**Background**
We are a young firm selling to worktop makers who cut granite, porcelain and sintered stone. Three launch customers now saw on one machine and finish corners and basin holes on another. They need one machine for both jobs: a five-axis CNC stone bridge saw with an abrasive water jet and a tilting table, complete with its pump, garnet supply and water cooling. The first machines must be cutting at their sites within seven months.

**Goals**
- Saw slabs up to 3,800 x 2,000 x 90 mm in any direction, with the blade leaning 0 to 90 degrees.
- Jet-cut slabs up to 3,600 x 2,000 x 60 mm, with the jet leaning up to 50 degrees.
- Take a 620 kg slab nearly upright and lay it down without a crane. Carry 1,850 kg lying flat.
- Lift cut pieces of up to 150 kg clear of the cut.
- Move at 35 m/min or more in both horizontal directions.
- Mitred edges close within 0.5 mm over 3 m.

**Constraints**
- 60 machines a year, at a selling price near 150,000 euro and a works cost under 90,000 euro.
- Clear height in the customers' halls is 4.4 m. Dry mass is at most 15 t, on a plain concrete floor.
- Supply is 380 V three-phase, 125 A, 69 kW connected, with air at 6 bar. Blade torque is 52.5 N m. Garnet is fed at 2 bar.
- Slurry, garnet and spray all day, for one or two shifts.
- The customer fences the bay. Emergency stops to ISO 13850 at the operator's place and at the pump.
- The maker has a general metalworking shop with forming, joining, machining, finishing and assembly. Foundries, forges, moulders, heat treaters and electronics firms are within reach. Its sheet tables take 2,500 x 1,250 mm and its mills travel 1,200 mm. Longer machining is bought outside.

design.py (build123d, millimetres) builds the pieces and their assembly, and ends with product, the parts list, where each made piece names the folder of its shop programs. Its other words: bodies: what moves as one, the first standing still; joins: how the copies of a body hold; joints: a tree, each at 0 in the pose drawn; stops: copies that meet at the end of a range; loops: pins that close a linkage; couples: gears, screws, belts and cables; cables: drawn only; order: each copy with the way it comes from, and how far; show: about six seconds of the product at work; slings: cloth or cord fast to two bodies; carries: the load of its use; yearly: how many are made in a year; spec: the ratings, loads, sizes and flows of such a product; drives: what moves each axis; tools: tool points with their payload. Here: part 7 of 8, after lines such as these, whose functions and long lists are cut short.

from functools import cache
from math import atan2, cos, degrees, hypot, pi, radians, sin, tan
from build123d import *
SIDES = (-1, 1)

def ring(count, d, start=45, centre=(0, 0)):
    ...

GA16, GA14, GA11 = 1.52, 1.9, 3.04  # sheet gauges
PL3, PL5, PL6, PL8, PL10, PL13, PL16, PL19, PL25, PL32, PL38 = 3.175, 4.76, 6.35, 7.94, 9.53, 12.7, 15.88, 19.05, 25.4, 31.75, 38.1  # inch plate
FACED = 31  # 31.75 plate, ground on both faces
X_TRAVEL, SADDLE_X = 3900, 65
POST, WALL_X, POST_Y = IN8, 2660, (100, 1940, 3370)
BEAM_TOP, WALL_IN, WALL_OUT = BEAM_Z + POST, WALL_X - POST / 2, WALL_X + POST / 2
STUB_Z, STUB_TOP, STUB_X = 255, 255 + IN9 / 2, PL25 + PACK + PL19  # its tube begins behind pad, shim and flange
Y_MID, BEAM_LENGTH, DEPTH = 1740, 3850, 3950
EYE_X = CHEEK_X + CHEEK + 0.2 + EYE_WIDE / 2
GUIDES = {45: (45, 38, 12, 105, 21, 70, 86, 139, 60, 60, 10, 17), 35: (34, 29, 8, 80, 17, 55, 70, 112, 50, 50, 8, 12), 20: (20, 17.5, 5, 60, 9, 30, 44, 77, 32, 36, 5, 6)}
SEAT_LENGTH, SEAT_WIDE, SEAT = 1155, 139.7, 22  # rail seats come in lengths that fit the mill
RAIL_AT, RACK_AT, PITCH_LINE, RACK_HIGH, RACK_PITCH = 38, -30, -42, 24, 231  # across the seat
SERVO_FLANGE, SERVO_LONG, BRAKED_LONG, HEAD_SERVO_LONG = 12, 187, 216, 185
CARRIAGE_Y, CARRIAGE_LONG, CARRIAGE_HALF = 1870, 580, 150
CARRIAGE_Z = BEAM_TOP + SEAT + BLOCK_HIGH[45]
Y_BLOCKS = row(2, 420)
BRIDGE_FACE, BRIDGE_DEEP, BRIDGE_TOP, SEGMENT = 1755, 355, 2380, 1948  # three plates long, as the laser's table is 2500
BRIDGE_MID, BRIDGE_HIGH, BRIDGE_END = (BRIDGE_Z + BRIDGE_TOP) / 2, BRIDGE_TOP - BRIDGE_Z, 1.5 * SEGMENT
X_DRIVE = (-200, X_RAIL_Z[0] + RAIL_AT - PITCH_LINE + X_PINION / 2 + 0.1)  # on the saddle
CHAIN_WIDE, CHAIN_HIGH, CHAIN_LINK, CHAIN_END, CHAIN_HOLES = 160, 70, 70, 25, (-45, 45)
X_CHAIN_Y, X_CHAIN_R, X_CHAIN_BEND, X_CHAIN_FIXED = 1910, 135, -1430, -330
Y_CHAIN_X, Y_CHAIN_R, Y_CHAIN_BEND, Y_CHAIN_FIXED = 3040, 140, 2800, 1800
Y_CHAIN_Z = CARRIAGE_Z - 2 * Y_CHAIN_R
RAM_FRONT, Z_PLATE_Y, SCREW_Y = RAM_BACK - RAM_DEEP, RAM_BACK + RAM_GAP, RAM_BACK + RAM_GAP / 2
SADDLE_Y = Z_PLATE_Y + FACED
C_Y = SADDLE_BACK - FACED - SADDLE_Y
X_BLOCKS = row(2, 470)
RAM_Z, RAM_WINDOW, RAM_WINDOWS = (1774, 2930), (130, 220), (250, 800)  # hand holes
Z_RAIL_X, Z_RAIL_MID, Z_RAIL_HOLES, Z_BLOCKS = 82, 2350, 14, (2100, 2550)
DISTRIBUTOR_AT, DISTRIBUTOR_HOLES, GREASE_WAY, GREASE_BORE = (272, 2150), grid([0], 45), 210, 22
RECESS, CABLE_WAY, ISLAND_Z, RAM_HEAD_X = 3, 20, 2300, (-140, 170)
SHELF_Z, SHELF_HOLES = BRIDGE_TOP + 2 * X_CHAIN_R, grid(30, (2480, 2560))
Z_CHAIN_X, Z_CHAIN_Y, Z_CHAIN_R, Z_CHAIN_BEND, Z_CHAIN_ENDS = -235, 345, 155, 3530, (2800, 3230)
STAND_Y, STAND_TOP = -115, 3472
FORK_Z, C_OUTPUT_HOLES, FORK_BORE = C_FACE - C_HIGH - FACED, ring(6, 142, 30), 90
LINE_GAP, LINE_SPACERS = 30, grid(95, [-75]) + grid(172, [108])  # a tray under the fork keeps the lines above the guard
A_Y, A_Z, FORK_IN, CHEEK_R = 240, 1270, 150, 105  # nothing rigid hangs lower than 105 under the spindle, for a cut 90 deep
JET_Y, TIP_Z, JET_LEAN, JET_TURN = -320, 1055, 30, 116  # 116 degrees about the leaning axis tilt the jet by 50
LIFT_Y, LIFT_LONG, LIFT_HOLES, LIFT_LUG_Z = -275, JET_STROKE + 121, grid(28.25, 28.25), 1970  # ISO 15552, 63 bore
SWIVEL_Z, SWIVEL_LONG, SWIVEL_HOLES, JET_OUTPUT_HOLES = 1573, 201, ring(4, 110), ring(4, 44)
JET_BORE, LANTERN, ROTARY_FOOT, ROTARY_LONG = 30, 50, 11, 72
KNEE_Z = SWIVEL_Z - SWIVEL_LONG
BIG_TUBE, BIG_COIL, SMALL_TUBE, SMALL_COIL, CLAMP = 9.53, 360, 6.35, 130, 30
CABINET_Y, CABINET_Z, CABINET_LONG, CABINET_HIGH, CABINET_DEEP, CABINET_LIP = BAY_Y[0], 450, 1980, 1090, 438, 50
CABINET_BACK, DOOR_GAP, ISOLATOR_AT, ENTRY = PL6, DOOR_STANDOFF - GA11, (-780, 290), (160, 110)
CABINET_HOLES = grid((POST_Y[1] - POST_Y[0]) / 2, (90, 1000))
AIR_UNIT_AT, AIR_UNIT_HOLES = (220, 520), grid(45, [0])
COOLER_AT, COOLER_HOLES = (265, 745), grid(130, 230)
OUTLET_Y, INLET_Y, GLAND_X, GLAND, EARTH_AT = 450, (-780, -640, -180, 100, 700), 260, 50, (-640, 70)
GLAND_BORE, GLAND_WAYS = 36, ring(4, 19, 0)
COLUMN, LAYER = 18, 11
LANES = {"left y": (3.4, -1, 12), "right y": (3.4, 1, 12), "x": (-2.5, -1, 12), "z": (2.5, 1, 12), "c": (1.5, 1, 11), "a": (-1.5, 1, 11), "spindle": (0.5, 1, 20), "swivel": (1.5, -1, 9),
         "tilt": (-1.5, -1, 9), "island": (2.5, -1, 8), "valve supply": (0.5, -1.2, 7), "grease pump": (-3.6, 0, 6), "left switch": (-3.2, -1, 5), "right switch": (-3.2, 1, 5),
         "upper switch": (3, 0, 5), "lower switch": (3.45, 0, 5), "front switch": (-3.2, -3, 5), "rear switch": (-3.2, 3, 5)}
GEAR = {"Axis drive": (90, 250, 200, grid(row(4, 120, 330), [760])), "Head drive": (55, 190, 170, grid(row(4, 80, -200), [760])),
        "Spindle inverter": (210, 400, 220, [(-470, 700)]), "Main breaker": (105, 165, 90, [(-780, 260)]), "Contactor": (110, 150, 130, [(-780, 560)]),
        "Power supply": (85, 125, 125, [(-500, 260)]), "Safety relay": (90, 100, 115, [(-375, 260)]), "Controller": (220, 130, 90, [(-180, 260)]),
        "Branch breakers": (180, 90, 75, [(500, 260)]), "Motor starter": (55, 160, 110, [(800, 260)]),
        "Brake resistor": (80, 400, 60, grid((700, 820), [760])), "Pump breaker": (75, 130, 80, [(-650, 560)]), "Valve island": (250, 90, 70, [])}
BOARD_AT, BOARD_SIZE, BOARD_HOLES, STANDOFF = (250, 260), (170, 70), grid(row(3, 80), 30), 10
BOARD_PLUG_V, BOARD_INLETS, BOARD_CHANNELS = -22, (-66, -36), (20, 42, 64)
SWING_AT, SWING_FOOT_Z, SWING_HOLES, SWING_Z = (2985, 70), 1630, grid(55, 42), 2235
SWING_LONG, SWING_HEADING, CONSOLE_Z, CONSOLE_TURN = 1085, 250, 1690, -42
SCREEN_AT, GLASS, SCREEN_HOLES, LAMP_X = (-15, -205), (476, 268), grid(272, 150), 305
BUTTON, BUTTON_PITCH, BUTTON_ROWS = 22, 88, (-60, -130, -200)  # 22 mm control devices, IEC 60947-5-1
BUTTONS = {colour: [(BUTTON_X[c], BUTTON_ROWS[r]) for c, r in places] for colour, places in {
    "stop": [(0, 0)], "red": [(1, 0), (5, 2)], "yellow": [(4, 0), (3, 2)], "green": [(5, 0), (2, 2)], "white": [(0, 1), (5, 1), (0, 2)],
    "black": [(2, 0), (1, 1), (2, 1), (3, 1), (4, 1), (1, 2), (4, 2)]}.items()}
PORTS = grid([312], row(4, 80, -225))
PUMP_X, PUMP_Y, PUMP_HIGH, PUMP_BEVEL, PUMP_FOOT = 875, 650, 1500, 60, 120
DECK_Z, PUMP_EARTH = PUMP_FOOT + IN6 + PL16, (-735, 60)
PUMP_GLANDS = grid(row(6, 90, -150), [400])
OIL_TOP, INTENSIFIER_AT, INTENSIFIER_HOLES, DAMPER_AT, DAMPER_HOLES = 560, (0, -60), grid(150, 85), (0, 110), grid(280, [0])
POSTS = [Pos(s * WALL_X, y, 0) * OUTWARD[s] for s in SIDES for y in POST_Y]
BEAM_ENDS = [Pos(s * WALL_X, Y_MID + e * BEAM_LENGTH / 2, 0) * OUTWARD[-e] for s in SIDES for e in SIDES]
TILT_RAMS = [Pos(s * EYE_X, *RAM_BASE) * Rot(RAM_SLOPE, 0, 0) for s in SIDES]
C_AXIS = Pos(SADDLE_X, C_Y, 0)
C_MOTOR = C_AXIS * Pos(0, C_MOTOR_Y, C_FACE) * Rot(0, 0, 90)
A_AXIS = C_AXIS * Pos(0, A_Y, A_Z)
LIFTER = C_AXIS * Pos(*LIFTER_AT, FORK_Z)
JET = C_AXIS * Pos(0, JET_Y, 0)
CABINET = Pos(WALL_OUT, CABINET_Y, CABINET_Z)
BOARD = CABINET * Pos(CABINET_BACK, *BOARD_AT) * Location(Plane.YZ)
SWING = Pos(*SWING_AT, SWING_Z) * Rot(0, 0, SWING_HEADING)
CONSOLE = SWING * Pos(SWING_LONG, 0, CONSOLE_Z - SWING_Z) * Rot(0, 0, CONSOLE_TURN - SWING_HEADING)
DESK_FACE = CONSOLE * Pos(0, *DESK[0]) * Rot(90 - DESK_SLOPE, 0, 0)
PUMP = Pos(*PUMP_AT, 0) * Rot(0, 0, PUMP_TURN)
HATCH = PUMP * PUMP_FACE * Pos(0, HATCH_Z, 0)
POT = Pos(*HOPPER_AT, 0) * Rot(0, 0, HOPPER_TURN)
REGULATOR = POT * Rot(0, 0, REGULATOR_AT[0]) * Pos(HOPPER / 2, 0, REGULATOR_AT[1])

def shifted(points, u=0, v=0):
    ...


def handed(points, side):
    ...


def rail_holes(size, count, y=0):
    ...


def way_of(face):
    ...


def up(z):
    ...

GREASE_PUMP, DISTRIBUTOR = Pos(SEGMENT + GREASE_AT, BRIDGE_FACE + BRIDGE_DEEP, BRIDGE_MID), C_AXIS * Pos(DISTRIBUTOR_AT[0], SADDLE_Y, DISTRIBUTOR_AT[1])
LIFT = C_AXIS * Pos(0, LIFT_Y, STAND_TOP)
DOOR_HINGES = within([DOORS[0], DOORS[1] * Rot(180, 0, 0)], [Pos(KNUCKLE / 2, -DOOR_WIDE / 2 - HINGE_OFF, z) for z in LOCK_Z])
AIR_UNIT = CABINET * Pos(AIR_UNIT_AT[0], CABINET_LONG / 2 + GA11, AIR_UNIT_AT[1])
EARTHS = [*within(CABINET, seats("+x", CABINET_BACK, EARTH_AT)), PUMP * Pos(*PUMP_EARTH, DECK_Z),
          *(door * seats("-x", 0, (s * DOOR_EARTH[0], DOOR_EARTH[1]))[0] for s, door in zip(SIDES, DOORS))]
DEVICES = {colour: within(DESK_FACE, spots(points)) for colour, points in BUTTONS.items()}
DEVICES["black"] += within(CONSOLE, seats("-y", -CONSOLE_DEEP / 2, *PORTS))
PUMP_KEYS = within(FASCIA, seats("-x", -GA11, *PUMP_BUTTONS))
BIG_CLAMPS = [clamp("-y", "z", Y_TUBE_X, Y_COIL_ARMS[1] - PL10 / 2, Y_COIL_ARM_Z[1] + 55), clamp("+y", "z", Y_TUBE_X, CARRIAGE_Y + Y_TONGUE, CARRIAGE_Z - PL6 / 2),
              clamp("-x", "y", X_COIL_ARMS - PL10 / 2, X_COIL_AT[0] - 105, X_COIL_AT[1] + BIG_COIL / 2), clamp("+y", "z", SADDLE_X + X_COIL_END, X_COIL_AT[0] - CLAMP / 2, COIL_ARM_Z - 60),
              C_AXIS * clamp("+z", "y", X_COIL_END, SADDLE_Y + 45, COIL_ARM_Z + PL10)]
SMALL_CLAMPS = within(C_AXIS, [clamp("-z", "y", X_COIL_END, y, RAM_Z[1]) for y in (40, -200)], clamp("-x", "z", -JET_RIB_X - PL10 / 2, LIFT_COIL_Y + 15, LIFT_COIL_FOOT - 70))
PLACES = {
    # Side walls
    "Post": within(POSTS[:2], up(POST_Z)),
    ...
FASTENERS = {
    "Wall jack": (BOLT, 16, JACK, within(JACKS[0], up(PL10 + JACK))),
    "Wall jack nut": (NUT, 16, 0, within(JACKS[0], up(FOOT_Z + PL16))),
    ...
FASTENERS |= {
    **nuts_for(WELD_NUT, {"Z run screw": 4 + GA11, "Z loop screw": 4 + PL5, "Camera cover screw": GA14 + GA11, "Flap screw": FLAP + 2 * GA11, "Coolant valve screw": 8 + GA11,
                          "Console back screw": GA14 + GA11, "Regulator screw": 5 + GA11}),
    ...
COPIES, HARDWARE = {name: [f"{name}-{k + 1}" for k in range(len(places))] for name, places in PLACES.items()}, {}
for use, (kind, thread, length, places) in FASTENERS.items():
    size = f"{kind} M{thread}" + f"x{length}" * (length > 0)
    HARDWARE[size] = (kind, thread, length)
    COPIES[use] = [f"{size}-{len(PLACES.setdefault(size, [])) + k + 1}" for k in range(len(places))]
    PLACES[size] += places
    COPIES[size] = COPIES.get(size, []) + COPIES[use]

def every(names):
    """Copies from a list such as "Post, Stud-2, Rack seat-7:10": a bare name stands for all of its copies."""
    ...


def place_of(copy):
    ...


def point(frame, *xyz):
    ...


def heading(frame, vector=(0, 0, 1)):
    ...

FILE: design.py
# MAG fillet and butt welds; TIG on the sheet covers
WELDS = {
    "Tank floor-1": "Tank floor-2, Tank wall-1, Tank wall-3, Tank side-1, Bearer, Cross bearer-1:2", "Tank floor-2": "Tank floor-3, Tank wall-1, Tank wall-3, Bearer, Cross bearer-1:4",
    "Tank floor-3": "Tank floor-4, Tank wall-2, Drain wall, Bearer, Cross bearer-3:6", "Tank floor-4": "Tank wall-2, Drain wall, Tank side-2, Bearer, Cross bearer-5:6",
    "Tank wall-1": "Tank wall-2, Tank side-1, Bearer-1", "Tank wall-2": "Tank side-2, Bearer-1", "Tank wall-3": "Drain wall, Tank side-1, Bearer-3",
    "Drain wall": "Tank side-2, Bearer-3, Drain boss, Overflow, Probe pad", "Tank side-1": "Bearer, Tank pad-1:2, Table rest-1, Rest rib-1",
    "Tank side-2": "Bearer, Tank pad-3:4, Table rest-2, Rest rib-2", "Bearer-1": "Cross bearer-1, Cross bearer-3, Cross bearer-5, Tank leg-1, Tank leg-4, Tank leg-7",
    "Bearer-2": "Cross bearer, Tank leg-2, Tank leg-5, Tank leg-8", "Bearer-3": "Cross bearer-2, Cross bearer-4, Cross bearer-6, Tank leg-3, Tank leg-6, Tank leg-9",
    "Tank leg-1": "Tank foot-1", "Tank leg-2": "Tank foot-2", "Tank leg-3": "Tank foot-3", "Tank leg-4": "Tank foot-4", "Tank leg-5": "Tank foot-5", "Tank leg-6": "Tank foot-6",
    "Tank leg-7": "Tank foot-7", "Tank leg-8": "Tank foot-8", "Tank leg-9": "Tank foot-9", "Left beam": "Post, Rear post-1, Stud-1:5, Beam end-1:2",
    "Right beam": "Cabinet post, Rear post-2, Stud-6:10, Beam end-3:4, Trough arm, Front coil arm", "Post-1": "Front sill-1, Post cap-1, Stub-1, Lifting lug-1",
    "Post-2": "Front sill-1, Rear sill-1, Post cap-2, Stub-2", "Cabinet post-1": "Front sill-2, Post cap-4, Stub-3, Lifting lug-2",
    "Cabinet post-2": "Front sill-2, Rear sill-2, Post cap-5, Stub-4", "Rear post-1": "Rear sill-1, Post cap-3", "Rear post-2": "Rear sill-2, Post cap-6, Trough arm-2, Rear coil arm",
    "Front sill-1": "Stud-1:3", "Front sill-2": "Stud-6:8", "Rear sill-1": "Stud-4:5", "Rear sill-2": "Stud-9:10", "Post cap-1": "Short leg-1", "Post cap-2": "Short leg-2",
    "Post cap-3": "Long leg-1", "Post cap-4": "Short leg-3", "Post cap-5": "Short leg-4", "Post cap-6": "Long leg-2", "Short leg-1": "Wall foot-1", "Short leg-2": "Wall foot-2",
    "Short leg-3": "Wall foot-4", "Short leg-4": "Wall foot-5", "Long leg-1": "Wall foot-3", "Long leg-2": "Wall foot-6", "Stub-1": "Stub flange-1, Lifting lug-1, Hinge base-1",
    "Stub-2": "Stub flange-2", "Stub-3": "Stub flange-3, Lifting lug-2, Hinge base-2", "Stub-4": "Stub flange-4", "Trough arm-1": "Chain trough", "Trough arm-2": "Chain trough",
    "Rear tie": "Tie flange", "Hood-1": "Hood side-1, Hood face-1", "Hood-2": "Hood side-2, Hood face-2", "Hood-3": "Hood side-3, Hood face-3", "Hood-4": "Hood side-4, Hood face-4",
    "Hood side-1": "Hood face-1", "Hood side-2": "Hood face-2", "Hood side-3": "Hood face-3", "Hood side-4": "Hood face-4", "Hinge base-1": "Hinge cheek-1", "Hinge base-2": "Hinge cheek-2",
    "Table tube-1": "Table side, Spine, Divider", "Table tube-2": "Table side, Spine, Divider", "Table side-1": "Table edge-1, Carrier-1, Carrier-3, Carrier-5, Carrier-7",
    "Table side-2": "Table edge-2, Carrier-2, Carrier-4, Carrier-6, Carrier-8", "Table edge-1": "Edge bar-1", "Table edge-2": "Edge bar-2", "Edge bar-1": "Hinge arm-1, Stub axle-1",
    "Edge bar-2": "Hinge arm-2, Stub axle-2", "Spine": "Carrier", "Carrier-1": "Divider-1:2", "Carrier-2": "Divider-3:4", "Carrier-3": "Divider-1:2", "Carrier-4": "Divider-3:4",
    "Carrier-5": "Divider-1:2", "Carrier-6": "Divider-3:4", "Carrier-7": "Divider-1:2", "Carrier-8": "Divider-3:4",
    "Middle flange-1": "Side flange-1:2, Front web, Back web-2, Bridge rib-2:4", "Middle flange-2": "Side flange-3:4, Front web, Back web-2, Bridge rib-2:4",
    "Side flange-1": "Side web-1, Back web-1, Bridge rib-1:2, End rib-1, Bridge foot-1, Bellows anchor-1",
    "Side flange-2": "Side web-2, Back web-3, Bridge rib-4:5, End rib-2, Bridge foot-2, Bellows anchor-2",
    "Side flange-3": "Side web-1, Back web-1, Bridge rib-1:2, End rib-1, Bellows anchor-1", "Side flange-4": "Side web-2, Back web-3, Bridge rib-4:5, End rib-2, Bellows anchor-2",
    "Side web-1": "Front web, Bridge rib-1:2, End rib-1, Bellows anchor-1", "Front web": "Side web-2, Bridge rib-2:4",
    "Side web-2": "Bridge rib-4:5, End rib-2, Bellows anchor-2", "Back web-1": "Back web-2, End rib-1, Bridge coil arm-1", "Back web-2": "Back web-3", "Back web-3": "End rib-2, Bridge coil arm-2",
    "Left end cover": "End plate-1", "Right end cover": "End plate-2", "Ram tube": "Ram foot, Ram head, Z seat, Jet seat", "Ram head": "Stand, Ram coil arm", "Stand": "Stand plate", "Ram cover": "Ram lid",
    "Boom foot": "Boom post", "Boom post": "Boom", "Boom": "Camera tray", "Camera tray": "Weld nut M5-1:4", "Z chain foot": "Weld nut M6-1:2", "Z chain hanger": "Weld nut M6-3:4",
    "Left cowl side": "Cowl apron, Cowl face, Cowl roof, Cowl back", "Right cowl side": "Cowl apron, Cowl face, Cowl roof, Cowl back", "Cowl apron": "Cowl face, Cowl rib",
    "Cowl face": "Cowl rib, Cowl roof", "Cowl roof": "Cowl back", "Fork top": "Drive cheek, Bearing cheek", "Cradle top": "Driven side, Idle side",
    "Guard band": "Guard back, Guard front, Weld nut M5-5:8", "Guard front": "Weld nut M6-5:8", "Jet slide": "Jet shelf, Jet rib, Lift lug", "Jet shelf": "Jet rib",
    "Y coil guide": "Front coil arm, Rear coil arm", "X coil guide": "Bridge coil arm", "Rear coil arm": "Big clamp-1", "Y chain shelf": "Big clamp-2", "Bridge coil arm-2": "Big clamp-3",
    "Saddle coil arm": "Chain shelf, Big clamp-4:5", "Ram coil arm": "Small clamp-1:2", "Jet rib-1": "Small clamp-3",
    "Isolator door": "Door rib-1:2, Hinge sleeve-1:2, Weld nut M8-3", "Cabinet door": "Door rib-3:4, Hinge sleeve-3:4, Weld nut M8-4",
    "Pump door": "Hinge sleeve-5:6", "Hatch": "Hinge sleeve-7:8, Strut barrel", "Pump front": "Pump hinge-3:4, Left strut rod, Right strut rod",
    "Cabinet back": "Cabinet floor, Cabinet roof, Cooler end, Plain end, Weld nut M8-1", "Cabinet floor": "Cooler end, Plain end, Door post",
    "Cabinet roof": "Cooler end, Plain end, Door post", "Cooler end": "Door jamb-1, Door hinge-1:2", "Plain end": "Door jamb-2, Door hinge-3:4", "Console front": "Console floor, Console side, Weld nut M5-9, Weld nut M5-11",
    "Console floor": "Console side, Weld nut M5-10, Weld nut M5-12", "Pump deck": "Pump long beam, Pump side beam, Weld nut M8-2",
    "Pump long beam-1": "Pump side beam, Pump foot-1, Pump foot-3", "Pump long beam-2": "Pump side beam, Pump foot-2, Pump foot-4", "Pump side beam-1": "Pump foot-1:2",
    "Pump side beam-2": "Pump foot-3:4", "Pump left side": "Pump corner-1, Pump front, Pump roof", "Pump right side": "Pump corner-2, Pump front, Pump roof",
    "Pump back": "Pump corner, Pump roof", "Pump corner-1": "Pump roof, Pump hinge-1:2", "Pump corner-2": "Pump roof", "Hopper shell": "Hopper floor, Hopper top, Regulator bracket, Weld nut M12",
    "Hopper floor": "Hopper cone, Hopper leg", "Hopper top": "Filling valve", "Hopper cone": "Hopper outlet", "Hopper leg-1": "Castor plate-1", "Hopper leg-2": "Castor plate-2",
    "Hopper leg-3": "Castor plate-3", "Regulator bracket": "Weld nut M5-13:14",
}


def joined(kind, first, second):
    """Copy with copy; a single one on either side is joined to all of the other."""
    a, b = every(first), every(second)
    return [[a[k % len(a)], b[k % len(b)], kind] for k in range(max(len(a), len(b)))]


def joint(name, kind, on, moves, frame, axis=(0, 0, 1), limits=None, **words):
    return {"name": name, "type": kind, "on": on, "moves": moves, "at": point(frame), "axis": heading(frame, axis), **({"range": list(limits)} if limits else {}), **words}


def follows(body, drive, ratio, between):
    return {"follows": body, "drive": drive, "ratio": ratio, "between": every(between), "unit": True}


def drive(name, by, rated, peak, speed, brake):
    return {"joint": name, "by": every(by), "rated": rated, "peak": peak, "speed": speed, "brake": brake}


def put(names, *moves, singly=False):
    """Steps for these copies. A move leads from the copy's place outward: "+z 300" in its own axes, "+Z 300" in the machine's. Copies that come the same way share a step."""
    steps = {}
    for copy in every(names):
        path = [heading(place_of(copy) if move[1].islower() else Location(), way_of(move[:2].lower()) * float(move[3:])) for move in moves]
        steps.setdefault(copy if singly else str(path), {"put": [], **way_in(path)})["put"].append(copy)
    return list(steps.values())


def way_in(path):
    if len(path) != 1:
        return {"path": path} if path else {}
    travel = Vector(*path[0]).length
    return {"from": [round(v / travel, 6) for v in path[0]], "travel": round(travel)}


def unit(names, *moves):
    """The parts of a bought unit, in one step; the moves are in the first one's axes."""
    return [{**put(every(names)[0], *moves)[0], "put": every(names)}]


def fasten(names, *moves):
    return [step for entry in names.split(",") for step in put(entry, f"+z {FASTENERS[entry.strip().partition('-')[0]][2] + (5 if moves else 25)}", *moves)]


def group(name, steps, *moves):
    """Built aside, then brought in; these moves are in the machine's axes."""
    return [{"group": name, "steps": steps}, {"put": [f"@{name}"], **way_in([list(way_of(move[:2]) * float(move[3:])) if isinstance(move, str) else move for move in moves])}]


def share(names, part, parts=2):
    """The first or second half, or another share, of the copies of each name."""
    return ",".join(f"{name.strip()}-{part * len(COPIES[name.strip()]) // parts + 1}:{(part + 1) * len(COPIES[name.strip()]) // parts}" for name in names.split(","))


def wall_foot(k):
    of = lambda names: share(names, k, len(POSTS))
    return group(f"wall foot {k + 1}", [*put(of("Wall foot")), *put(of("Wall jack nut"), "+z 30"), *put(of("Wall jack"), "+z 80")], "-z 100")


def wall(k):
    of = lambda names: share(names, k)
    right = [*put("Trough arm, Front coil arm, Rear coil arm", "+x 100"), *put("Chain trough", "+z 100"), *put("Y run nut, Big clamp-1", "+z 20"), *put("Y coil guide", "+z 200")]
    return [*put(("Left beam", "Right beam")[k]), *put(("Post, ", "Cabinet post, ")[k] + of("Rear post"), "-z 300"), *put(of("Stud"), "-z 300"), *put(of("Front sill, Rear sill"), "+x 300"),
            *put(of("Post cap"), "-z 100"), *put(of("Short leg, Long leg"), "-z 100"), *(step for n in range(3) for step in wall_foot(3 * k + n)), *put(of("Stub"), "-x 200"),
            *put(of("Stub flange"), "-x 100"), *put(of("Lifting lug"), "+z 200"), *put(of("Beam end"), "-y 100"), *(right if k else [])]


def grouted(seat, first, last):
    """These seats are set true on their jacks and screwed down; then the gap under them is poured full."""
    of = lambda use: ",".join(share(f"{seat} {use}", k, len(PLACES[seat])) for k in range(first - 1, last))
    return [*put(f"{seat}-{first}:{last}", "+z 200", singly=True), *fasten(of("jack")), *fasten(of("screw")), *({"put": [copy], "in_place": "poured"} for copy in every(of("grout")))]


def slid(steps, blocks, z):
    """These steps, with guide blocks pushed along their rails."""
    return [{**step, "aside": {copy: [0, 0, z] for copy in every(blocks)}} if "put" in step else step for step in steps]


def z_rail(k):
    """It comes with its blocks, which are pushed aside for the screws under them."""
    of = lambda names: share(names, k)
    covered = [n + 1 + k * Z_RAIL_HOLES for n, (x, _) in enumerate(rail_holes(35, Z_RAIL_HOLES)) if any(abs(Z_RAIL_MID + x - z) < 70 for z in Z_BLOCKS)]
    screws = lambda under: ",".join(f"Z rail screw-{n}" for n in range(k * Z_RAIL_HOLES + 1, (k + 1) * Z_RAIL_HOLES + 1) if (n in covered) == under)
    return [*group(f"z rail {k + 1}", [*put(of("Z rail")), *put(f"Z block-{2 * k + 1}", "-x 400"), *put(f"Z block-{2 * k + 2}", "+x 450")], "+y 100"), *fasten(screws(False)),
            *slid(fasten(screws(True)), of("Z block"), 130)]


def door(k):
    of = lambda names: share(names, k)
    steps = [*put(("Isolator door", "Cabinet door")[k]), *put(of("Door rib"), "-x 50"), *put(f"Earth nut-{k + 3}", "+z 20"), *fasten(f"Earth screw-{k + 3}")]
    return group(f"door {k + 1}", steps if k else [*steps, *put("Isolator", "+z 400"), *put("Isolator nut", "+z 400")], "+x 450")


def hinges(name, before=0):
    return [step for k in range(1, 5) for step in unit(f"{name}-{k}, Hinge sleeve-{before + k}", "+x 50")]


def carriage(k):
    of = lambda names: share(names, k)
    right = [*put("Switch dog-1:2", "+z 50"), *fasten("Dog screw-1:4"), *group("y shelf", [*put("Y chain shelf"), *put("Big clamp-2", "+z 20")], "-z 50"), *fasten("Y shelf screw")]
    return [*put(("Left carriage", "Right carriage")[k]), *unit(of("Y gearbox, Y gearbox output, Y gearbox input"), "+z 120"), *fasten(of("Y gearbox screw")),
            *put(of("Y pinion"), "-z 80"), *fasten(f"Pinion screw-{k + 1}"), *(right if k else [])]


TANK_STEPS = [
    *put("Bearer"), *put("Cross bearer", "+z 200"), *put("Tank leg", "-z 100"), *put("Tank foot", "-z 100"), *put("Tank floor", "+z 100", singly=True), *put("Tank side", "-x 200"),
    *put("Tank wall, Drain wall", "-y 200", singly=True), *put("Tank pad", "+x 100"), *put("Table rest", "+z 100"), *put("Rest rib", "-x 100"),
    *put("Drain boss, Overflow", "+z 100"), *put("Probe pad", "+y 100"), *put("Rest nut", "+z 30"), *put("Rest bolt", "+z 80")]
TABLE_STEPS = [
    *put("Table tube"), *put("Spine", "+z 300"), *put("Carrier", "-z 200"), *put("Divider", "+z 200"), *put("Table side-1", "-x 100"), *put("Table side-2", "+x 100"), *put("Table edge", "-x 100"), *put("Edge bar", "-x 100"),
    *put("Hinge arm-1", "-x 100"), *put("Hinge arm-2", "+x 100"), *put("Stub axle", "+z 100"), *put("Hinge bush", "+z 60"), *put("Slat", "+z 200"), *put("Slat keeper", "+z 50"), *fasten("Keeper screw"),
    *put("Slab stop", "+z 200"), *put("Slat cap", "+z 50")]
BRIDGE_STEPS = [
    *put("Middle flange-1"), *put("Side flange-1:2", "+x 100"), *put("Front web, Side web", "-Y 100", singly=True), *put("Bridge rib, End rib", "+y 400"), *put("Middle flange-2", "+z 100"),
    *put("Side flange-3:4", "+y 400"), *put("Back web", "+y 100", singly=True), *put("Bridge foot", "-y 600"), *put("Bellows anchor", "-y 100"),
    *put("Bridge coil arm", "+y 100"), *put("Big clamp-3", "+z 20"), *put("X coil guide", "+y 200"), *grouted("Rack seat", 7, 10), *grouted("Rail seat", 1, 4), *put("X rail, X rack", "+z 200"), *fasten("X rail screw, X rack screw"),
    *put("X block-2, X block-4", f"+x {2 * SEAT_LENGTH + 85 + SADDLE_X - X_BLOCKS[1]}", "+z 200"), *put("X block-1, X block-3", f"-x {2 * SEAT_LENGTH + 85 - SADDLE_X + X_BLOCKS[0]}", "+z 200"),
    *put("Proximity switch-3:4", "+z 200"), *fasten("X switch screw"), *put("Buffer post-5:6", "+z 100"), *fasten("Buffer screw-5:6"), *put("Buffer-5:6", "+z 50"),
    *put("Edge strip", "+z 100", singly=True), *fasten("Strip screw")]
RAM_STEPS = [
    *put("Ram tube"), *put("Z seat, Jet seat", "+z 100"), *put("Ram foot", "-z 100"), *put("Ram head", "+z 100"), *put("Stand", "+z 100"), *put("Stand plate", "+z 100"), *put("Z buffer-3:4", "+z 30"),
    *put("Ram coil arm", "-x 100"), *put("Small clamp-1:2", "+z 20"), *z_rail(0), *z_rail(1),
    *slid(group("ball screw", [*unit("Ball screw, Ball nut"), *put("Nut bracket", "-z 400"), *fasten("Ball nut screw")], "-z 130", "+y 200"), "Z block-1, Z block-3", -30), *put("Z bellows", "+z 150"),
    *unit("Thrust inner ring-1, Thrust outer ring-1", "+z 120"), *unit("Thrust inner ring-2, Thrust outer ring-2", "+z 120"), *put("Lock nut", "+z 80"),
    *put("Bearing housing", "+z 120"), *fasten("Housing screw"), *put("Coupling", "+z 80"), *fasten("Pillar stud"), *put("Pillar", "+z 50"),
    *group("z drive", [*put("Motor plate"), *unit("Z gearbox, Z gearbox output, Z gearbox input", "+z 100"), *fasten("Z gearbox screw")], "+z 100", "+y 200"), *fasten("Pillar screw"),
    *unit("Z servo, Z servo rotor", "+z 80", "+y 200"), *fasten("Z servo screw"),
    *group("c drive", [*unit("C reducer, C reducer output, C reducer input"), *unit("Head servo-1, Head servo rotor-1", "+z 80"), *fasten("C servo screw")], "-z 300"), *fasten("C reducer screw"),
    *put("Laser gauge", "+z 100"), *put("Valve island", "+x 100"), *fasten("Gauge screw, Island screw"), *put("Jet rail", "+z 100"), *fasten("Jet rail screw"), *put("Jet block-2, Jet block-4", "-x 600"), *put("Jet block-1, Jet block-3", "-x 300"),
    *group("jet slide", [*put("Jet slide"), *put("Jet shelf, Lift lug", "-y 100"), *put("Jet rib", "-y 200"), *put("Small clamp-3", "+z 20")], "-y 200"),
    *fasten("Jet block screw"), *unit("Lift barrel, Lift rod", "-y 200"), *fasten("Lift screw"), *put("Lift nut", "+z 40"),
    *put("Z plate", "+y 100"), *fasten("Z block screw, Nut bracket screw"), *put("Z buffer-1:2", "+z 30"), *put("Limit switch", "+z 100"), *fasten("Z switch screw"),
    *group("saddle plate", [*put("Saddle plate"), *unit("X gearbox, X gearbox output, X gearbox input", "+z 120"), *fasten("X gearbox screw"), *put("X pinion", "-z 80"), *fasten("Pinion screw-3"),
                            *put("Switch dog-3:4", "+z 50"), *fasten("Dog screw-5:8"), *put("Grease distributor", "-y 50"), *fasten("Distributor screw")], "+y 300"),
    *fasten("Z plate screw"), *put("Z chain hanger", "+y 200"), *fasten("Hanger screw"), *put("Z loop nut", "+z 20")]
SHELF_STEPS = [
    *group("chain shelf", [*put("Chain shelf"), *put("Saddle coil arm", "+y 100"), *put("Big clamp-4:5", "+z 20")], "+y 100"), *fasten("Shelf screw"), *put("Z chain foot", "+z 100"),
    *fasten("Chain foot screw"), *put("Z run nut", "+z 20")]
HEAD_STEPS = [
    *put("Fork top"), *put("Drive cheek, Bearing cheek", "-z 100"), *group("cradle", [*put("Cradle top"), *put("Driven side, Idle side", "+x 100"), *put("Dowel", "-z 40")], "-z 400"),
    *unit("A reducer, A reducer output, A reducer input", "+z 100"), *fasten("A reducer screw, Cradle screw"), *put("Trunnion", "+z 80"), *unit("Idler inner ring, Idler outer ring", "+z 80"),
    *put("Bearing keeper", "+z 50"), *fasten("Trunnion screw"), *put("Bearing cap", "+z 50"), *fasten("Bearing cap screw"), *unit("Head servo-2, Head servo rotor-2", "+z 80"), *fasten("A servo screw"),
    *group("lifter", [*unit("Lifter cylinder, Lifter rod"), *put("Vacuum ejector", "-x 100"), *fasten("Ejector screw")], "+y 200"), *fasten("Lifter screw"), *put("Vacuum pad", "-z 60")]
UNDER_FORK = "-Y 60", "-Z 260", "-Y 2000"
SAW_STEPS = [
    *put("Line spacer", "+z 15", *UNDER_FORK), *put("Line tray", "-z 5", *UNDER_FORK), *fasten("Line tray screw", *UNDER_FORK),
    *unit("Spindle motor, Spindle shaft", "-z 300"), *fasten("Spindle screw", "+Z 50", "+Y 900", "+Z 2500"),
    *group("guard", [*put("Guard back"), *put("Guard band", "-y 100"), *put("Flap nut, Coolant valve nut", "+z 20"), *put("Guard front", "-y 100"), *put("Cover nut", "+z 20")], "-y 120", "+x 1000", "-y 2000"),
    *fasten("Guard screw"), *put("Inner flange", "-z 120"), *put("Blade, Outer flange, Arbor nut, Arbor plug", "+z 100", singly=True), *put("Guard cover", "-y 100", "+x 1000", "-y 2000"), *put("Captive screw", "+z 40"),
    *put("Splash flap, Flap strip", "-x 50", singly=True), *fasten("Flap screw"), *unit("Coolant valve, Coolant hose, Coolant tip", "+x 300"), *fasten("Coolant valve screw"),
    *unit("Swivel actuator, Swivel output", "-y 200"), *fasten("Swivel screw"), *put("Rotary joint", "+z 15", "-y 200"), *fasten("Rotary joint screw"), *put("Garnet pot", "-y 200"), *fasten("Garnet pot screw"),
    *put("Swivel arm", "-z 100"), *fasten("Swivel arm screw"), *unit("Tilt actuator, Tilt output", "-z 100"), *fasten("Tilt screw"), *put("Tilt joint", "+z 15", "-y 200"), *fasten("Tilt joint screw"),
    *group("nozzle", [*put("Nozzle arm"), *put("Cutting head", "+z 250"), *fasten("Cutting head screw")], "-y 300"), *fasten("Nozzle arm screw")]
COWL_STEPS = [
    *put("Cowl apron"), *put("Left cowl side", "-x 100"), *put("Right cowl side", "+x 100"), *put("Cowl rib, Cowl face", "-y 100", singly=True), *put("Cowl roof", "+z 100"), *put("Cowl back", "+y 100"),
    *put("Shield", "-y 50")]
CABINET_STEPS = [
    *put("Cabinet back"), *put("Cabinet floor, Cabinet roof", "+x 100"), *put("Door post, Door jamb", "+x 50"), *put("Post standoff", "-z 45"), *put("Cooler end", "-y 100"),
    *put("Plain end", "+y 100"), *put("Earth nut-1", "+z 20"),
    *put("Cable entry", "+z 30"), *put("Gland-1:6", "+z 60"), *put("Gland nut-1:5", "+z 60"), *put("Gland nut-6", "+z 60", "+Y 200", "+X 600"), *put("Gland insert-1:4", "+z 40"),
    *put(", ".join(name for name in GEAR if GEAR[name][3]), "+x 500"), *fasten("Gear screw, Earth screw-1"), *put("Standoff", "+z 30"), *put("Valve board", "+z 30"), *fasten("Board screw"), *put("Air conditioner", "-y 100"), *fasten("Cooler screw", "+Y 90", "+X 600"),
    *put("Air unit", "+y 100"), *fasten("Air unit screw", "-Y 90", "+X 600")]
CONSOLE_STEPS = [
    *put("Console front"), *put("Console floor", "-z 100"), *put("Console back nut", "+z 20", "+y 700"), *put("Console side-1", "-x 100"), *put("Console side-2", "+x 100"),
    *put("Stop button, Red button, Yellow button, Green button, White button, Black button", "+z 60"), *unit("Lamp stem, Lamp lens", "+z 60"), *put("Button nut-1:22", "+z 45")]
PUMP_STEPS = [
    *put("Pump side beam"), *put("Pump long beam", "+z 200"), *put("Pump foot", "-z 100"), *put("Pump deck", "+z 100"), *put("Earth nut-2", "+z 20"), *fasten("Earth screw-2"),
    *put("Pump motor, Oil tank, Oil cooler, Starter box, Water filters", "+z 1000"),
    *fasten("Deck screw-1, Deck screw-3", "-y 70", "+z 1000"), *fasten("Deck screw-2, Deck screw-4", "+y 70", "+z 1000"), *fasten("Deck screw-5:18", "+z 1000"),
    *put("Intensifier, Damper", "+z 500"), *fasten("Intensifier screw-1:4", "+z 500"), *fasten("Intensifier screw-5:6", "+y 80", "+z 500"),
    *group("pump hood", [*put("Pump back"), *put("Pump corner", "+y 200"), *put("Pump roof", "+z 200"), *put("Pump left side", "-x 200"), *put("Pump right side", "+x 200"), *put("Pump front", "-y 200"),
                         *put("Pump panel nut, Latch nut", "+z 20"), *put("Gland-7:12, Pump gauge", "+z 60"), *put("Gland nut-7:12, Button nut-25:26, Gland insert-5:7", "+z 40"),
                         *unit("Left strut rod, Strut barrel-1", "-z 100"), *unit("Right strut rod, Strut barrel-2", "-z 100")], "+z 1400"), *fasten("Pump hood screw"),
    *group("fascia", [*put("Pump fascia"), *put("Pump display, Pump meter", "-x 100"), *fasten("Instrument screw"), *put("Pump start button, Pump stop button", "+z 60"), *put("Button nut-23:24", "+z 45")],
           heading(PUMP, (-150, 0, 0))),
    *put("Pump door", "-x 100"), *group("hatch", [*put("Hatch"), *put("Window", "-z 50"), *put("Handle", "+z 50"), *fasten("Handle screw")], heading(HATCH, (0, 0, 100))), *fasten("Pump panel screw"),
    *hinges("Pump hinge", len(DOOR_HINGES)), *put("Latch", "+z 40")]
HOPPER_STEPS = [
    *put("Hopper shell"), *put("Hopper nut", "+z 30"), *put("Hopper floor, Hopper cone, Hopper outlet", "-z 100", singly=True), *put("Hopper top", "+z 100"), *put("Filling valve", "+z 120"), *put("Hopper leg", "-z 100"),
    *put("Castor plate", "-z 50"), *group("regulator bracket", [*put("Regulator bracket"), *put("Regulator nut", "+z 20")], heading(REGULATOR, (50, 0, 0))),
    *put("Castor", "-z 50"), *put("Air valve, Safety valve", "+z 40"), *unit("Regulator, Regulator bowl", "+x 100"), *fasten("Regulator screw"),
    *put("Hopper lid", "+z 100")]

ORDER = [
    *TANK_STEPS, *group("left wall", wall(0), "-x 500"), *group("right wall", wall(1), "+x 500"), *put("Stub shim", "+z 700"), *fasten("Flange screw"),
    *put("Tank jack nut", "-y 200"), *put("Tank jack", "+z 43", "-y 200"), *put("Jack pad", "-y 200"),
    *group("rear tie", [*put("Rear tie"), *put("Tie flange", "+x 100")], "+z 500"), *put("Tie shim", "+z 500"), *fasten("Tie screw"),
    *put("Front panel, Rear panel", "+x 200"), *put("Access plate", "-x 50"), *put("Bellows tray", "+x 100", singly=True), *fasten("Panel screw, Access screw, Tray screw"),
    *put("Wear plate-1", "+z 20", "+x 100", "+z 1000"), *put("Wear plate-5", "+z 20", "-x 100", "+z 1000"), *put("Wear plate-2:4", "+z 1000"),
    *put("Drain gasket, Drain valve", "+z 100", singly=True), *put("Blade probe", "+y 100"), *put("Power pack", "+z 600"), *fasten("Drain screw, Probe screw"), *fasten("Power pack screw", "-Y 600", "+Z 1500"),
    *(step for k in (1, 2) for step in group(f"hinge bracket {k}", [*put(f"Hinge base-{k}"), *put(f"Hinge cheek-{k}", "+z 100")], "+z 600")), *fasten("Bracket screw"),
    *group("table", TABLE_STEPS, "+z 600"), *unit("Tilt barrel-1, Tilt rod-1", "-X 50", "+Z 1500"), *unit("Tilt barrel-2, Tilt rod-2", "+X 50", "+Z 1500"),
    *put("Table pin", "-z 80", "-y 400"), *put("Pin keeper", "+z 30"), *fasten("Pin screw"),
    *grouted("Rack seat", 1, 6), *put("Y rail, Y rack", "+z 200"), *fasten("Y rail screw, Y rack screw"),
    *(step for k, s in enumerate(SIDES) for n, y in enumerate(Y_BLOCKS) for step in put(f"Y block-{2 * k + n + 1}", f"{'-+'[n]}x {1.5 * SEAT_LENGTH + 85 - abs(y + s * (Y_MID - CARRIAGE_Y))}", "+z 200")),
    *put("Proximity switch-1:2", "+z 100"), *fasten("Y switch screw"), *put("Buffer post-1:4", "+z 100"), *fasten("Buffer screw-1:4"), *put("Buffer-1:4", "+z 50"),
    *group("left carriage", carriage(0), "+z 200"), *group("right carriage", carriage(1), "+z 200"), *fasten("Y block screw"), *put("Carriage skirt", "-x 50"), *fasten("Carriage skirt screw"),
    *group("bridge", BRIDGE_STEPS, "+z 400"), *fasten("Foot screw"), *unit("Servo-1, Servo rotor-1", "+z 400"), *unit("Servo-2, Servo rotor-2", "+z 400"), *fasten("Y servo screw"),
    *put("Grease pump", "+y 100"), *fasten("Grease pump screw"), *group("ram", RAM_STEPS, "-y 700"), *fasten("X block screw"), *SHELF_STEPS, *unit("Servo-3, Servo rotor-3", "+z 300"), *fasten("X servo screw"),
    *put("Left saddle side", "-x 100"), *put("Right saddle side", "+x 100"), *fasten("Saddle side screw"),
    *group("head", HEAD_STEPS, "-z 100", "+x 800", "-y 2200"), *fasten("Fork screw", "-Z 280", "-Y 2000"), *SAW_STEPS,
    *group("cabinet", CABINET_STEPS, "+x 600"), *fasten("Cabinet screw"), *put("Door seal", "+x 50"), *door(0), *door(1), *hinges("Door hinge"), *put("Door lock", "+z 40"),
    *unit("Y chain run, Y chain loop", "-x 1200"), *unit("X chain run, X chain loop", "+y 300"), *unit("Z chain run, Z chain loop", "+y 300"),
    *fasten("Y run screw, Y loop screw, X run screw, X loop screw, Z run screw, Z loop screw"),
    *put("Front bellows, Rear bellows, Left bellows, Right bellows", "+z 300"),
    *(step for k in range(1, 5) for step in group(f"hood {k}", [*put(f"Hood-{k}"), *put(f"Hood side-{k}", "-x 50"), *put(f"Hood face-{k}", "-y 50")], heading(BEAM_ENDS[k - 1], (0, -300, 0)))), *fasten("Hood screw"),
    *group("left end cover", [*put("Left end cover"), *put("End plate-1", "-x 50")], "-x 600"), *group("right end cover", [*put("Right end cover"), *put("End plate-2", "+x 50")], "+z 700"),
    *fasten("End cover screw, End plate screw"), *put("Ram skirt", "-y 700"), *fasten("Ram skirt screw"),
    *group("ram cover", [*put("Ram cover"), *put("Ram lid", "+z 50")], "+z 800"), *fasten("Lid screw"), *group("cowl", COWL_STEPS, "+z 2000"), *fasten("Cowl screw"),
    *group("boom", [*put("Boom foot"), *put("Boom post, Boom", "+z 100", singly=True), *put("Camera tray", "-y 100"), *put("Camera cover nut", "+z 20"), *put("Grommet", "-z 30"), *put("Camera", "+x 150"),
                    *fasten("Camera screw"), *put("Camera cover", "+x 100"), *fasten("Camera cover screw")], "+z 300"), *fasten("Boom screw"),
    *unit("Swing post, Swing arm", "+X 100", "+Z 100", "+X 400"), *fasten("Swing screw"), *group("console", CONSOLE_STEPS, "-z 200"), *fasten("Console screw", "-Z 60", "+Y 300", "+X 1500"),
    *unit("Panel computer, Screen", "-y 150"), *fasten("Computer screw"), *put("Console back", "+y 100"), *fasten("Console back screw"),
    *put("Keyboard, Mouse", "+z 30", "-y 200"), *put("Handset magnet", "+z 50"), *put("Handset", "-x 100"),
    *group("pump", PUMP_STEPS, "+z 300"), *group("hopper", HOPPER_STEPS, "+z 300"),
    *unit("Tower basin, Tower mesh, Tower pipe, Tower fill, Tower shell, Fan bridge, Fan motor, Fan", "+z 300"),
]


def on(body, *points, frame=Location()):
    """Corners of a cable's way that this body carries."""
    return [(body, (frame * Pos(*p)).position) for p in points]


def cable(d, finish, *legs, bend=160):
    """Through the corners of its legs, each rounded off; a thick one takes what it needs of its two end lengths."""
    corners, through = [corner for leg in legs for corner in leg], []
    room = [(b - a).length / 2 for (_, a), (_, b) in zip(corners, corners[1:])]
    for k in {0, len(room) - 1}:
        room[k] = max(room[k], min(3.2 * d, 2 * room[k] - 1))
    for (_, a), (body, b), (_, c), before, after in zip([corners[0], *corners], corners, [*corners[1:], corners[-1]], [0, *room], [*room, 0]):
        cut = min(before, after, bend)
        for way, side in ((b - a, -1), (c - b, 1)):
            p = b + way.normalized() * side * cut if way.length else None
            if way.length and not (through and (p - Vector(*through[-1][1])).length < 0.9):
                through.append([body, [round(v, 1) for v in p], [round(v, 4) for v in way.normalized()]])
    return {"d": d, "finish": finish, "through": through}


def coil(bodies, frame, d, turns, length):
    """About the frame's z, from one body to the other; it begins and ends at +x, heading for +y."""
    corners = ring(4, d * 2 ** 0.5) * turns
    return [corner for k, p in enumerate(corners) for corner in on(bodies[2 * k >= len(corners)], (*p, length * k / (len(corners) - 1)), frame=frame)]


TRUNK_Y, TRUNK_Z, X_LOOP_Z, RAM_LOOP_Z, DUCT_X = CABINET_Y + OUTLET_Y, BRIDGE_MID - 70, SHELF_Z + CHAIN_HIGH / 2, 3140, 3130

TRUNK = [  # the middle of the bundle: cabinet, Y chain, bridge, X chain, Z chain, ram
    *on("frame", *((Y_CHAIN_X, TRUNK_Y, z) for z in (1380, 1480, 1660)), *((Y_CHAIN_X, y, Y_CHAIN_Z + CHAIN_HIGH / 2) for y in (Y_CHAIN_FIXED - 40, Y_CHAIN_BEND + Y_CHAIN_R))),
    *on("bridge", *((Y_CHAIN_X, y, CARRIAGE_Z + CHAIN_HIGH / 2) for y in (Y_CHAIN_BEND + Y_CHAIN_R, 1720)), *((Y_CHAIN_X, y, TRUNK_Z) for y in (1720, X_CHAIN_Y)), (-170, X_CHAIN_Y, TRUNK_Z),
        *((x, X_CHAIN_Y, BRIDGE_TOP + CHAIN_HIGH / 2) for x in (-170, X_CHAIN_BEND - X_CHAIN_R))),
    *on("saddle", (X_CHAIN_BEND - X_CHAIN_R, X_CHAIN_Y, X_LOOP_Z), (10, X_CHAIN_Y, X_LOOP_Z), (10, C_Y + Z_CHAIN_Y, X_LOOP_Z)),
    *on("saddle", (Z_CHAIN_X, Z_CHAIN_Y, X_LOOP_Z), (Z_CHAIN_X, Z_CHAIN_Y, Z_CHAIN_BEND + Z_CHAIN_R), frame=C_AXIS),
    *on("ram", *((Z_CHAIN_X + 2 * Z_CHAIN_R, Z_CHAIN_Y, z) for z in (Z_CHAIN_BEND + Z_CHAIN_R, RAM_LOOP_Z)), (220, Z_CHAIN_Y, RAM_LOOP_Z), (220, CABLE_WAY, RAM_LOOP_Z), (0, CABLE_WAY, RAM_LOOP_Z),
        (0, CABLE_WAY, 2200), frame=C_AXIS)]
IN_BRIDGE, ON_SADDLE, ON_RAM, IN_RAM = 9, 14, 20, 23  # how many corners a cable follows


def lane(column, layer, corners):
    """A way beside the bundle's middle."""
    offset, ways, found = Vector(COLUMN * column, LAYER * layer, 0), [(b - a).normalized() for (_, a), (_, b) in zip(TRUNK, TRUNK[1:])], []
    for (body, p), before, after in zip(TRUNK, [ways[0], *ways], [*ways, ways[-1]]):
        offset -= before * (offset.dot(before + after) / (1 + before.dot(after)))
        found.append((body, p + offset))
        offset -= after * offset.dot(after)
    return found[:corners]


def trunk(name, start, corners, finish, *end):
    """A cable that leaves through the cabinet's roof."""
    column, layer, d = LANES[name]
    return cable(d, finish, start, lane(column, layer, corners), *end)


def terminal(name, k=0, shift=0):
    """From the underside of a unit in the cabinet to the duct behind the doors."""
    _, high, deep, places = GEAR[name]
    y, z = places[k][0] + shift, places[k][1] - high / 2
    return on("frame", (deep / 2, y, z), (deep / 2, y, z - 125), (DUCT_X - WALL_OUT, y, z - 125), frame=CABINET)


def board_terminal(u):
    return on("frame", (u, BOARD_PLUG_V, STANDOFF + 3), (u, BOARD_PLUG_V, DUCT_X - WALL_OUT), frame=BOARD)


def link(d, first, second, finish="black rubber"):
    return cable(d, finish, first, second[::-1])


def inlet(k, way=None):
    """Down through a gland in the cabinet's floor, or through one way of its insert."""
    u, v = (0, 0) if way is None else GLAND_WAYS[way]
    return on("frame", *((GLAND_X + u, INLET_Y[k] + v, z) for z in (190, 20 - CABINET_Z)), frame=CABINET)


def socket(body, frame, size, length, reach=90):
    """Toward a servo's plug."""
    z = length - 0.53 * size
    return on(body, (size / 2 + 22 + reach, 0, z), (size / 2 + 22, 0, z), frame=frame)


def behind(k):
    """Along the floor, from beside the cabinet round the rear posts."""
    return on("frame", (3250 + 40 * k, 2200, 20), (3250 + 40 * k, 3700 + 40 * k, 20), (-3000, 3700 + 40 * k, 20))


def pump_gland(k, way=None, start=1300):
    """From the floor into the pump."""
    (x, z), out = shifted(PUMP_GLANDS, *((0, 0) if way is None else GLAND_WAYS[way]))[k], PUMP_Y + 300 + 50 * k + 12 * (way or 0)
    return on("frame", (start, out, 20), (x, out, 20), (x, out, z), (x, PUMP_Y + 90, z), (x, PUMP_Y - 110, z), frame=PUMP)


def riser(k, column, layer, corners, low=20):
    """A hose up behind the cabinet, forward beside the trough and into its lane; none passes over the roof's entry."""
    way, x = lane(column, layer, corners), 2895 + 18 * k
    join = way[3][1]
    return [*on("frame", (x, 2200, low), (x, 2200, 1605), (x, 1650, 1605), (join.X, 1650, join.Z)), *way[3:]]


def c_bore(x, y):
    """Down the ram, through the hollow reducer, and onto the tray under the fork."""
    return [*on("ram", (x, y + 30, 1960), (x, y + 30, 1850), (x, y, 1760), frame=C_AXIS), *on("fork", (x, y, LINE_Z), frame=C_AXIS)]


def island(y, z=0):
    return on("ram", (GEAR["Valve island"][2] - 12 * (z >= 0), y, z), (GEAR["Valve island"][2] + 52, y, z), frame=PLACES["Valve island"][0])


def head_line(d, finish, port, bore, *end):
    """From the valve island through the ram's hand hole and the C axis."""
    y = port[0] / 3 - 24
    return cable(d, finish, island(*port), on("ram", (249, y, 2070), (90, y, 2070), frame=C_AXIS), c_bore(*bore), *end, bend=50)


def lifter_line(d, finish, port, bore, x, y, z):
    """Over the guard, and from the front to the lifter or its ejector."""
    lane_y = bore[1] + 20
    return head_line(d, finish, port, bore, on("fork", (-170, lane_y, LINE_Z), frame=C_AXIS), on("fork", (x, -150, LINE_Z - FORK_Z), (x, -115, z), (x, y, z), frame=LIFTER))


def cradle_line(x, bore):
    """Over the guard and down to the A axis, about which it only twists."""
    return on("fork", (x, bore[1], LINE_Z), (x, A_Y, LINE_Z - 100), (x, A_Y, A_Z), frame=C_AXIS)


def lift_line(d, finish, port, *end):
    """Over the top of the jet slide's stroke to the lift cylinder."""
    return cable(d, finish, island(*port), on("ram", (242, port[0] - 24, RAM_Z[1] - 22), (170, LIFT_Y + end[0][1], RAM_Z[1] - 22), frame=C_AXIS),
                 on("ram", (*end[0][:2], RAM_Z[1] - 22 - STAND_TOP), *end, frame=LIFT))


def held(body, place):
    return on(body, (0, 0, CLAMP / 2), frame=place)


def greased(k, *end):
    """From an outlet of the distributor on the saddle."""
    return cable(4, CLEAR_HOSE, on("saddle", (-25, -14, 7 * k - 31), (-45, -14, 7 * k - 31), frame=DISTRIBUTOR), on("saddle", *end, frame=C_AXIS))


def behind_saddle(k):
    """Through the saddle plate."""
    u, v = ring(5, 12, centre=(GREASE_WAY, DISTRIBUTOR_AT[1]))[k]
    return [(u, y, v) for y in (SADDLE_Y - 30, SADDLE_Y - 6, SADDLE_Y + FACED + 4, GREASE_Y)]


def jet_bore(x, y, side, z):
    """Into the lantern from the front or the back, and down through the hollow swivel drive to z."""
    return [*on("jet slide", (130, 64 * side, WINDOW_Z + 120), (x, 64 * side, WINDOW_Z), (x, y, WINDOW_Z), (x, y, SWIVEL_Z - 40), frame=JET), *on("jet arm", (x, y, KNEE_Z + 20), (x, y, z), frame=JET)]


def tilt_line(k, out, floor, *end):
    """Up behind the stub and round a tilt cylinder's pivot, where it only bends; out is its distance from the barrel's middle."""
    s, x = SIDES[k], SIDES[k] * (EYE_X + out)
    return [*on("frame", (x, 400, floor), (x, 400, 395), (x, 215, 395)), *on(("left barrel", "right barrel")[k], *handed([(out, -35, 18), *end], s), frame=TILT_RAMS[k])]


def button_lead(x, z, button):
    """Two cores from a button's terminals to the inputs on the back of the panel computer."""
    tail = (CONSOLE.inverse() * button * Pos(0, 0, -60)).position
    return cable(3, BLACK, on("console", (0, 0, -38), (0, 0, -60), frame=button), in_console((x, 45, tail.Z), (x, 45, z), (x, -5, z)))


def jet_line(d, finish, start, x, *end):
    """Down the ram's front, with a loop for the jet's lift."""
    return cable(d, finish, start, on("ram", (x, -300, start[-1][1].Z), (x, -300, 2150), frame=C_AXIS), *end)


EARTH, BLACK, ORANGE, BLUE, CLEAR_HOSE, STEEL_TUBE = "#9acd32 plastic", "black rubber", "orange plastic", "blue plastic", "light grey plastic", "stainless steel"
in_pump, on_pot = lambda *points: on("frame", *points, frame=PUMP), lambda *points: on("frame", *points, frame=POT)
in_console = lambda *points: on("console", *points, frame=CONSOLE)
UP_THE_ARM = lambda u: [*on("frame", (SWING_AT[0] + u, SWING_AT[1], 1350), (SWING_AT[0] + u, SWING_AT[1], SWING_Z - 60)),
                        *on("console", (0, u, 0), (80, u, 0), (SWING_LONG - 80, u, 0), (SWING_LONG, u, 0), (SWING_LONG, u, -80), *((SWING_LONG, u, CONSOLE_Z - SWING_Z + z) for z in (30, -45)), frame=SWING)]
OIL_Z, PACK_Z, WINDOW_Z = DECK_Z + OIL_TOP, STUB_TOP + 265, SWIVEL_Z + PL13 + ROTARY_FOOT + 32
GREASE_Z, BLOCK_SIDE = CARRIAGE_Z - 30, WALL_X + RAIL_AT + GUIDES[45][6] / 2
GREASE_Y, LINE_Z, BRIDGE_BACK = SADDLE_Y + FACED + 18, FORK_Z - LINE_GAP / 2, BRIDGE_FACE + BRIDGE_DEEP
DAMPER_OUT = on("frame", (420, 0, 330), (520, 0, 330), frame=PLACES["Damper"][0])
TUBE_AT = [(place * up(CLAMP / 2)).position for place in (*BIG_CLAMPS, *SMALL_CLAMPS)]

CABLES = [
    # Supply and the wiring of the cabinet: 50 mm2 to the main breaker, 25 to the pump, 16 to the spindle, 6 to the drives
    cable(35, BLACK, on("frame", (3500, CABINET_Y + INLET_Y[0], 20)), inlet(0)[1:], on("frame", (GLAND_X, INLET_Y[0], 260), (CABINET_BACK + GEAR["Main breaker"][2] - 12, INLET_Y[0], 260), frame=CABINET)),
    cable(10, EARTH, on("frame", (GLAND_X, INLET_Y[0], 110), (200, *EARTH_AT), (CABINET_BACK + 20, *EARTH_AT), frame=CABINET)),
    cable(8, EARTH, on("frame", (CABINET_BACK + 20, *EARTH_AT), (90, *EARTH_AT), *((x, CABINET_HOLES[0][0] + 8, CABINET_HOLES[0][1]) for x in (90, CABINET_BACK + 12)), frame=CABINET)),
    *(cable(6, EARTH, on("frame", (CABINET_BACK + 20, *EARTH_AT), (330, *EARTH_AT), frame=CABINET), on("frame", (0, 0, 110), (0, 0, 20), frame=nut)) for nut in EARTHS[2:]),
    link(20, terminal("Main breaker", shift=30), terminal("Contactor", shift=-30)), link(20, terminal("Contactor", shift=30), terminal("Branch breakers", shift=-70)),
    link(20, terminal("Main breaker"), terminal("Pump breaker")),
    link(12, terminal("Main breaker", shift=-30), terminal("Branch breakers", shift=45)), link(20, terminal("Branch breakers", shift=-45), terminal("Spindle inverter", shift=-60)),
    link(14, terminal("Branch breakers", shift=-15), terminal("Head drive", shift=-15)), link(14, terminal("Branch breakers"), terminal("Axis drive", shift=-25)),
    link(14, terminal("Branch breakers", shift=15), terminal("Motor starter", shift=-15)), link(6, terminal("Controller", shift=100), terminal("Motor starter")),
    *(link(d, terminal(name, k, shift), terminal(name, k + 1, -shift)) for name in ("Head drive", "Axis drive") for k in range(3) for d, shift in ((14, -10), (10, -22), (6, 20))),  # mains, DC link, signals
    link(10, terminal("Head drive", 3, -22), terminal("Axis drive", shift=30)), link(8, terminal("Axis drive", 3, 30), terminal("Brake resistor")),
    link(12, terminal("Spindle inverter", shift=-90), terminal("Brake resistor", 1)),
    link(8, terminal("Branch breakers", shift=62), terminal("Power supply", shift=-25)), link(6, terminal("Power supply"), terminal("Safety relay", shift=-36)),
    link(6, terminal("Power supply", shift=15), terminal("Controller", shift=-90)), link(6, terminal("Power supply", shift=30), board_terminal(BOARD_INLETS[0])),
    link(8, terminal("Controller", shift=90), board_terminal(BOARD_INLETS[1])), link(6, terminal("Controller", shift=-70), terminal("Spindle inverter", shift=60)),
    link(6, terminal("Spindle inverter", shift=80), terminal("Head drive", shift=-5)), link(6, terminal("Head drive", 3, 15), terminal("Axis drive", shift=-10)),
    cable(8, BLACK, terminal("Branch breakers", shift=80), on("frame", (DUCT_X - WALL_OUT, -880, 615), (COOLER_AT[0], -880, 615), (COOLER_AT[0], -CABINET_LONG / 2 - GA11 - 120, 615), frame=CABINET)),
    # Emergency stop: both buttons into the safety relay; from it to the pump's starter, the valves' supply, the air dump valve, safe torque off, the contactor and the controller
    cable(7, BLACK, terminal("Safety relay", shift=-29), UP_THE_ARM(-9.5), in_console((-300, 30, -45), (-300, 30, -450)), on("console", (0, 0, -70), (0, 0, -38), frame=DEVICES["stop"][0])),
    cable(7, BLACK, terminal("Safety relay", shift=-22), inlet(2, 1), behind(5), pump_gland(1, 1), in_pump((-285, 560, 1180), (-700, 400, 1180)), on("frame", (0, 0, -140), (0, 0, -38), frame=PUMP_KEYS[1])),
    cable(7, BLACK, terminal("Safety relay", shift=-14), inlet(2, 2), behind(6), pump_gland(1, 3), in_pump((-820, 575, 400), (-820, 40, 700), (-735, 20, 1040), (-735, -80, 1040))),
    trunk("valve supply", terminal("Safety relay", shift=-7), ON_RAM, BLACK, on("ram", (242, 70, RAM_LOOP_Z), frame=C_AXIS), island(100, -25)[::-1]),
    cable(6, BLACK, terminal("Safety relay"), inlet(3, 3), on("frame", (-62, 170, 20 - CABINET_Z - AIR_UNIT_AT[1]), (-62, 170, 130), (-62, 38, 130), (-62, 38, 80), frame=AIR_UNIT)),
    *(link(6, terminal("Safety relay", shift=7 * k + 7), terminal(name, shift=shift))
      for k, (name, shift) in enumerate((("Spindle inverter", 40), ("Head drive", 8), ("Axis drive", 10), ("Contactor", 45), ("Controller", -100)))),
    # Console
    cable(10, BLACK, terminal("Controller", shift=-50), UP_THE_ARM(9.5), in_console((-80, 50, -45), (-80, 58, -200), (-80, -5, -200))),
    cable(5, BLACK, in_console((200, -5, -120), (200, 30, -120), (LAMP_X, 30, -90), (LAMP_X, 0, -60), (LAMP_X, 0, -16))),
    *(button_lead(x + 8 * BUTTON_ROWS.index(y) - 8, -320, DESK_FACE * Pos(x, y)) for colour, places in BUTTONS.items() if colour != "stop" for x, y in places),
    *(button_lead(SCREEN_AT[0] + 245, z + 40, place) for (_, z), place in zip(PORTS, DEVICES["black"][-len(PORTS):])),
    # Motors: each has one cable for power, encoder and brake
    *(trunk(f"{hand} y", terminal("Axis drive", k), IN_BRIDGE, ORANGE, on("bridge", (2860 if s > 0 else -2640, X_CHAIN_Y + 61, TRUNK_Z), (s * 2780, 1850, 2150)),
            socket("bridge", PLACES["Servo"][k], 130, SERVO_LONG, 107)) for k, (hand, s) in enumerate(zip(("left", "right"), SIDES))),
    trunk("x", terminal("Axis drive", 2), ON_SADDLE, ORANGE, on("saddle", (-100, 345, X_LOOP_Z), (-100, 345, 2420), (X_DRIVE[0], 240, 2420), frame=C_AXIS),
          socket("saddle", PLACES["Servo"][2], 130, SERVO_LONG, 250)),
    trunk("z", terminal("Axis drive", 3), ON_RAM, ORANGE, on("ram", (200, SCREW_Y, RAM_LOOP_Z), frame=C_AXIS), socket("ram", PLACES["Z servo"][0], 130, BRAKED_LONG, 113)),
    trunk("c", terminal("Head drive"), IN_RAM, ORANGE, socket("ram", C_MOTOR, 80, HEAD_SERVO_LONG, 80)),
    trunk("a", terminal("Head drive", 1), IN_RAM, BLACK, c_bore(-17, -13), on("fork", (250, 45, LINE_Z), frame=C_AXIS), socket("fork", PLACES["Head servo"][1], 80, HEAD_SERVO_LONG, LINE_Z - A_Z - 62)),
    # The spindle's cable rolls in a loop between the motor and the drive cheek
    trunk("spindle", terminal("Spindle inverter"), IN_RAM, BLACK, c_bore(-18, 7), on("fork", (127, 7, LINE_Z), frame=C_AXIS), on("fork", (127, 260, LINE_Z - A_Z), (127, 370, 150), (127, 370, -30), frame=A_AXIS),
          on("cradle", (127, 200, -30), (127, 200, 135), (65, 200, 135), frame=A_AXIS)),
    jet_line(LANES["swivel"][2], BLACK, terminal("Head drive", 2) + lane(*LANES["swivel"][:2], ON_RAM), 200, on("jet slide", (170, JET_Y, 1500), (68, JET_Y, 1500), frame=C_AXIS)),
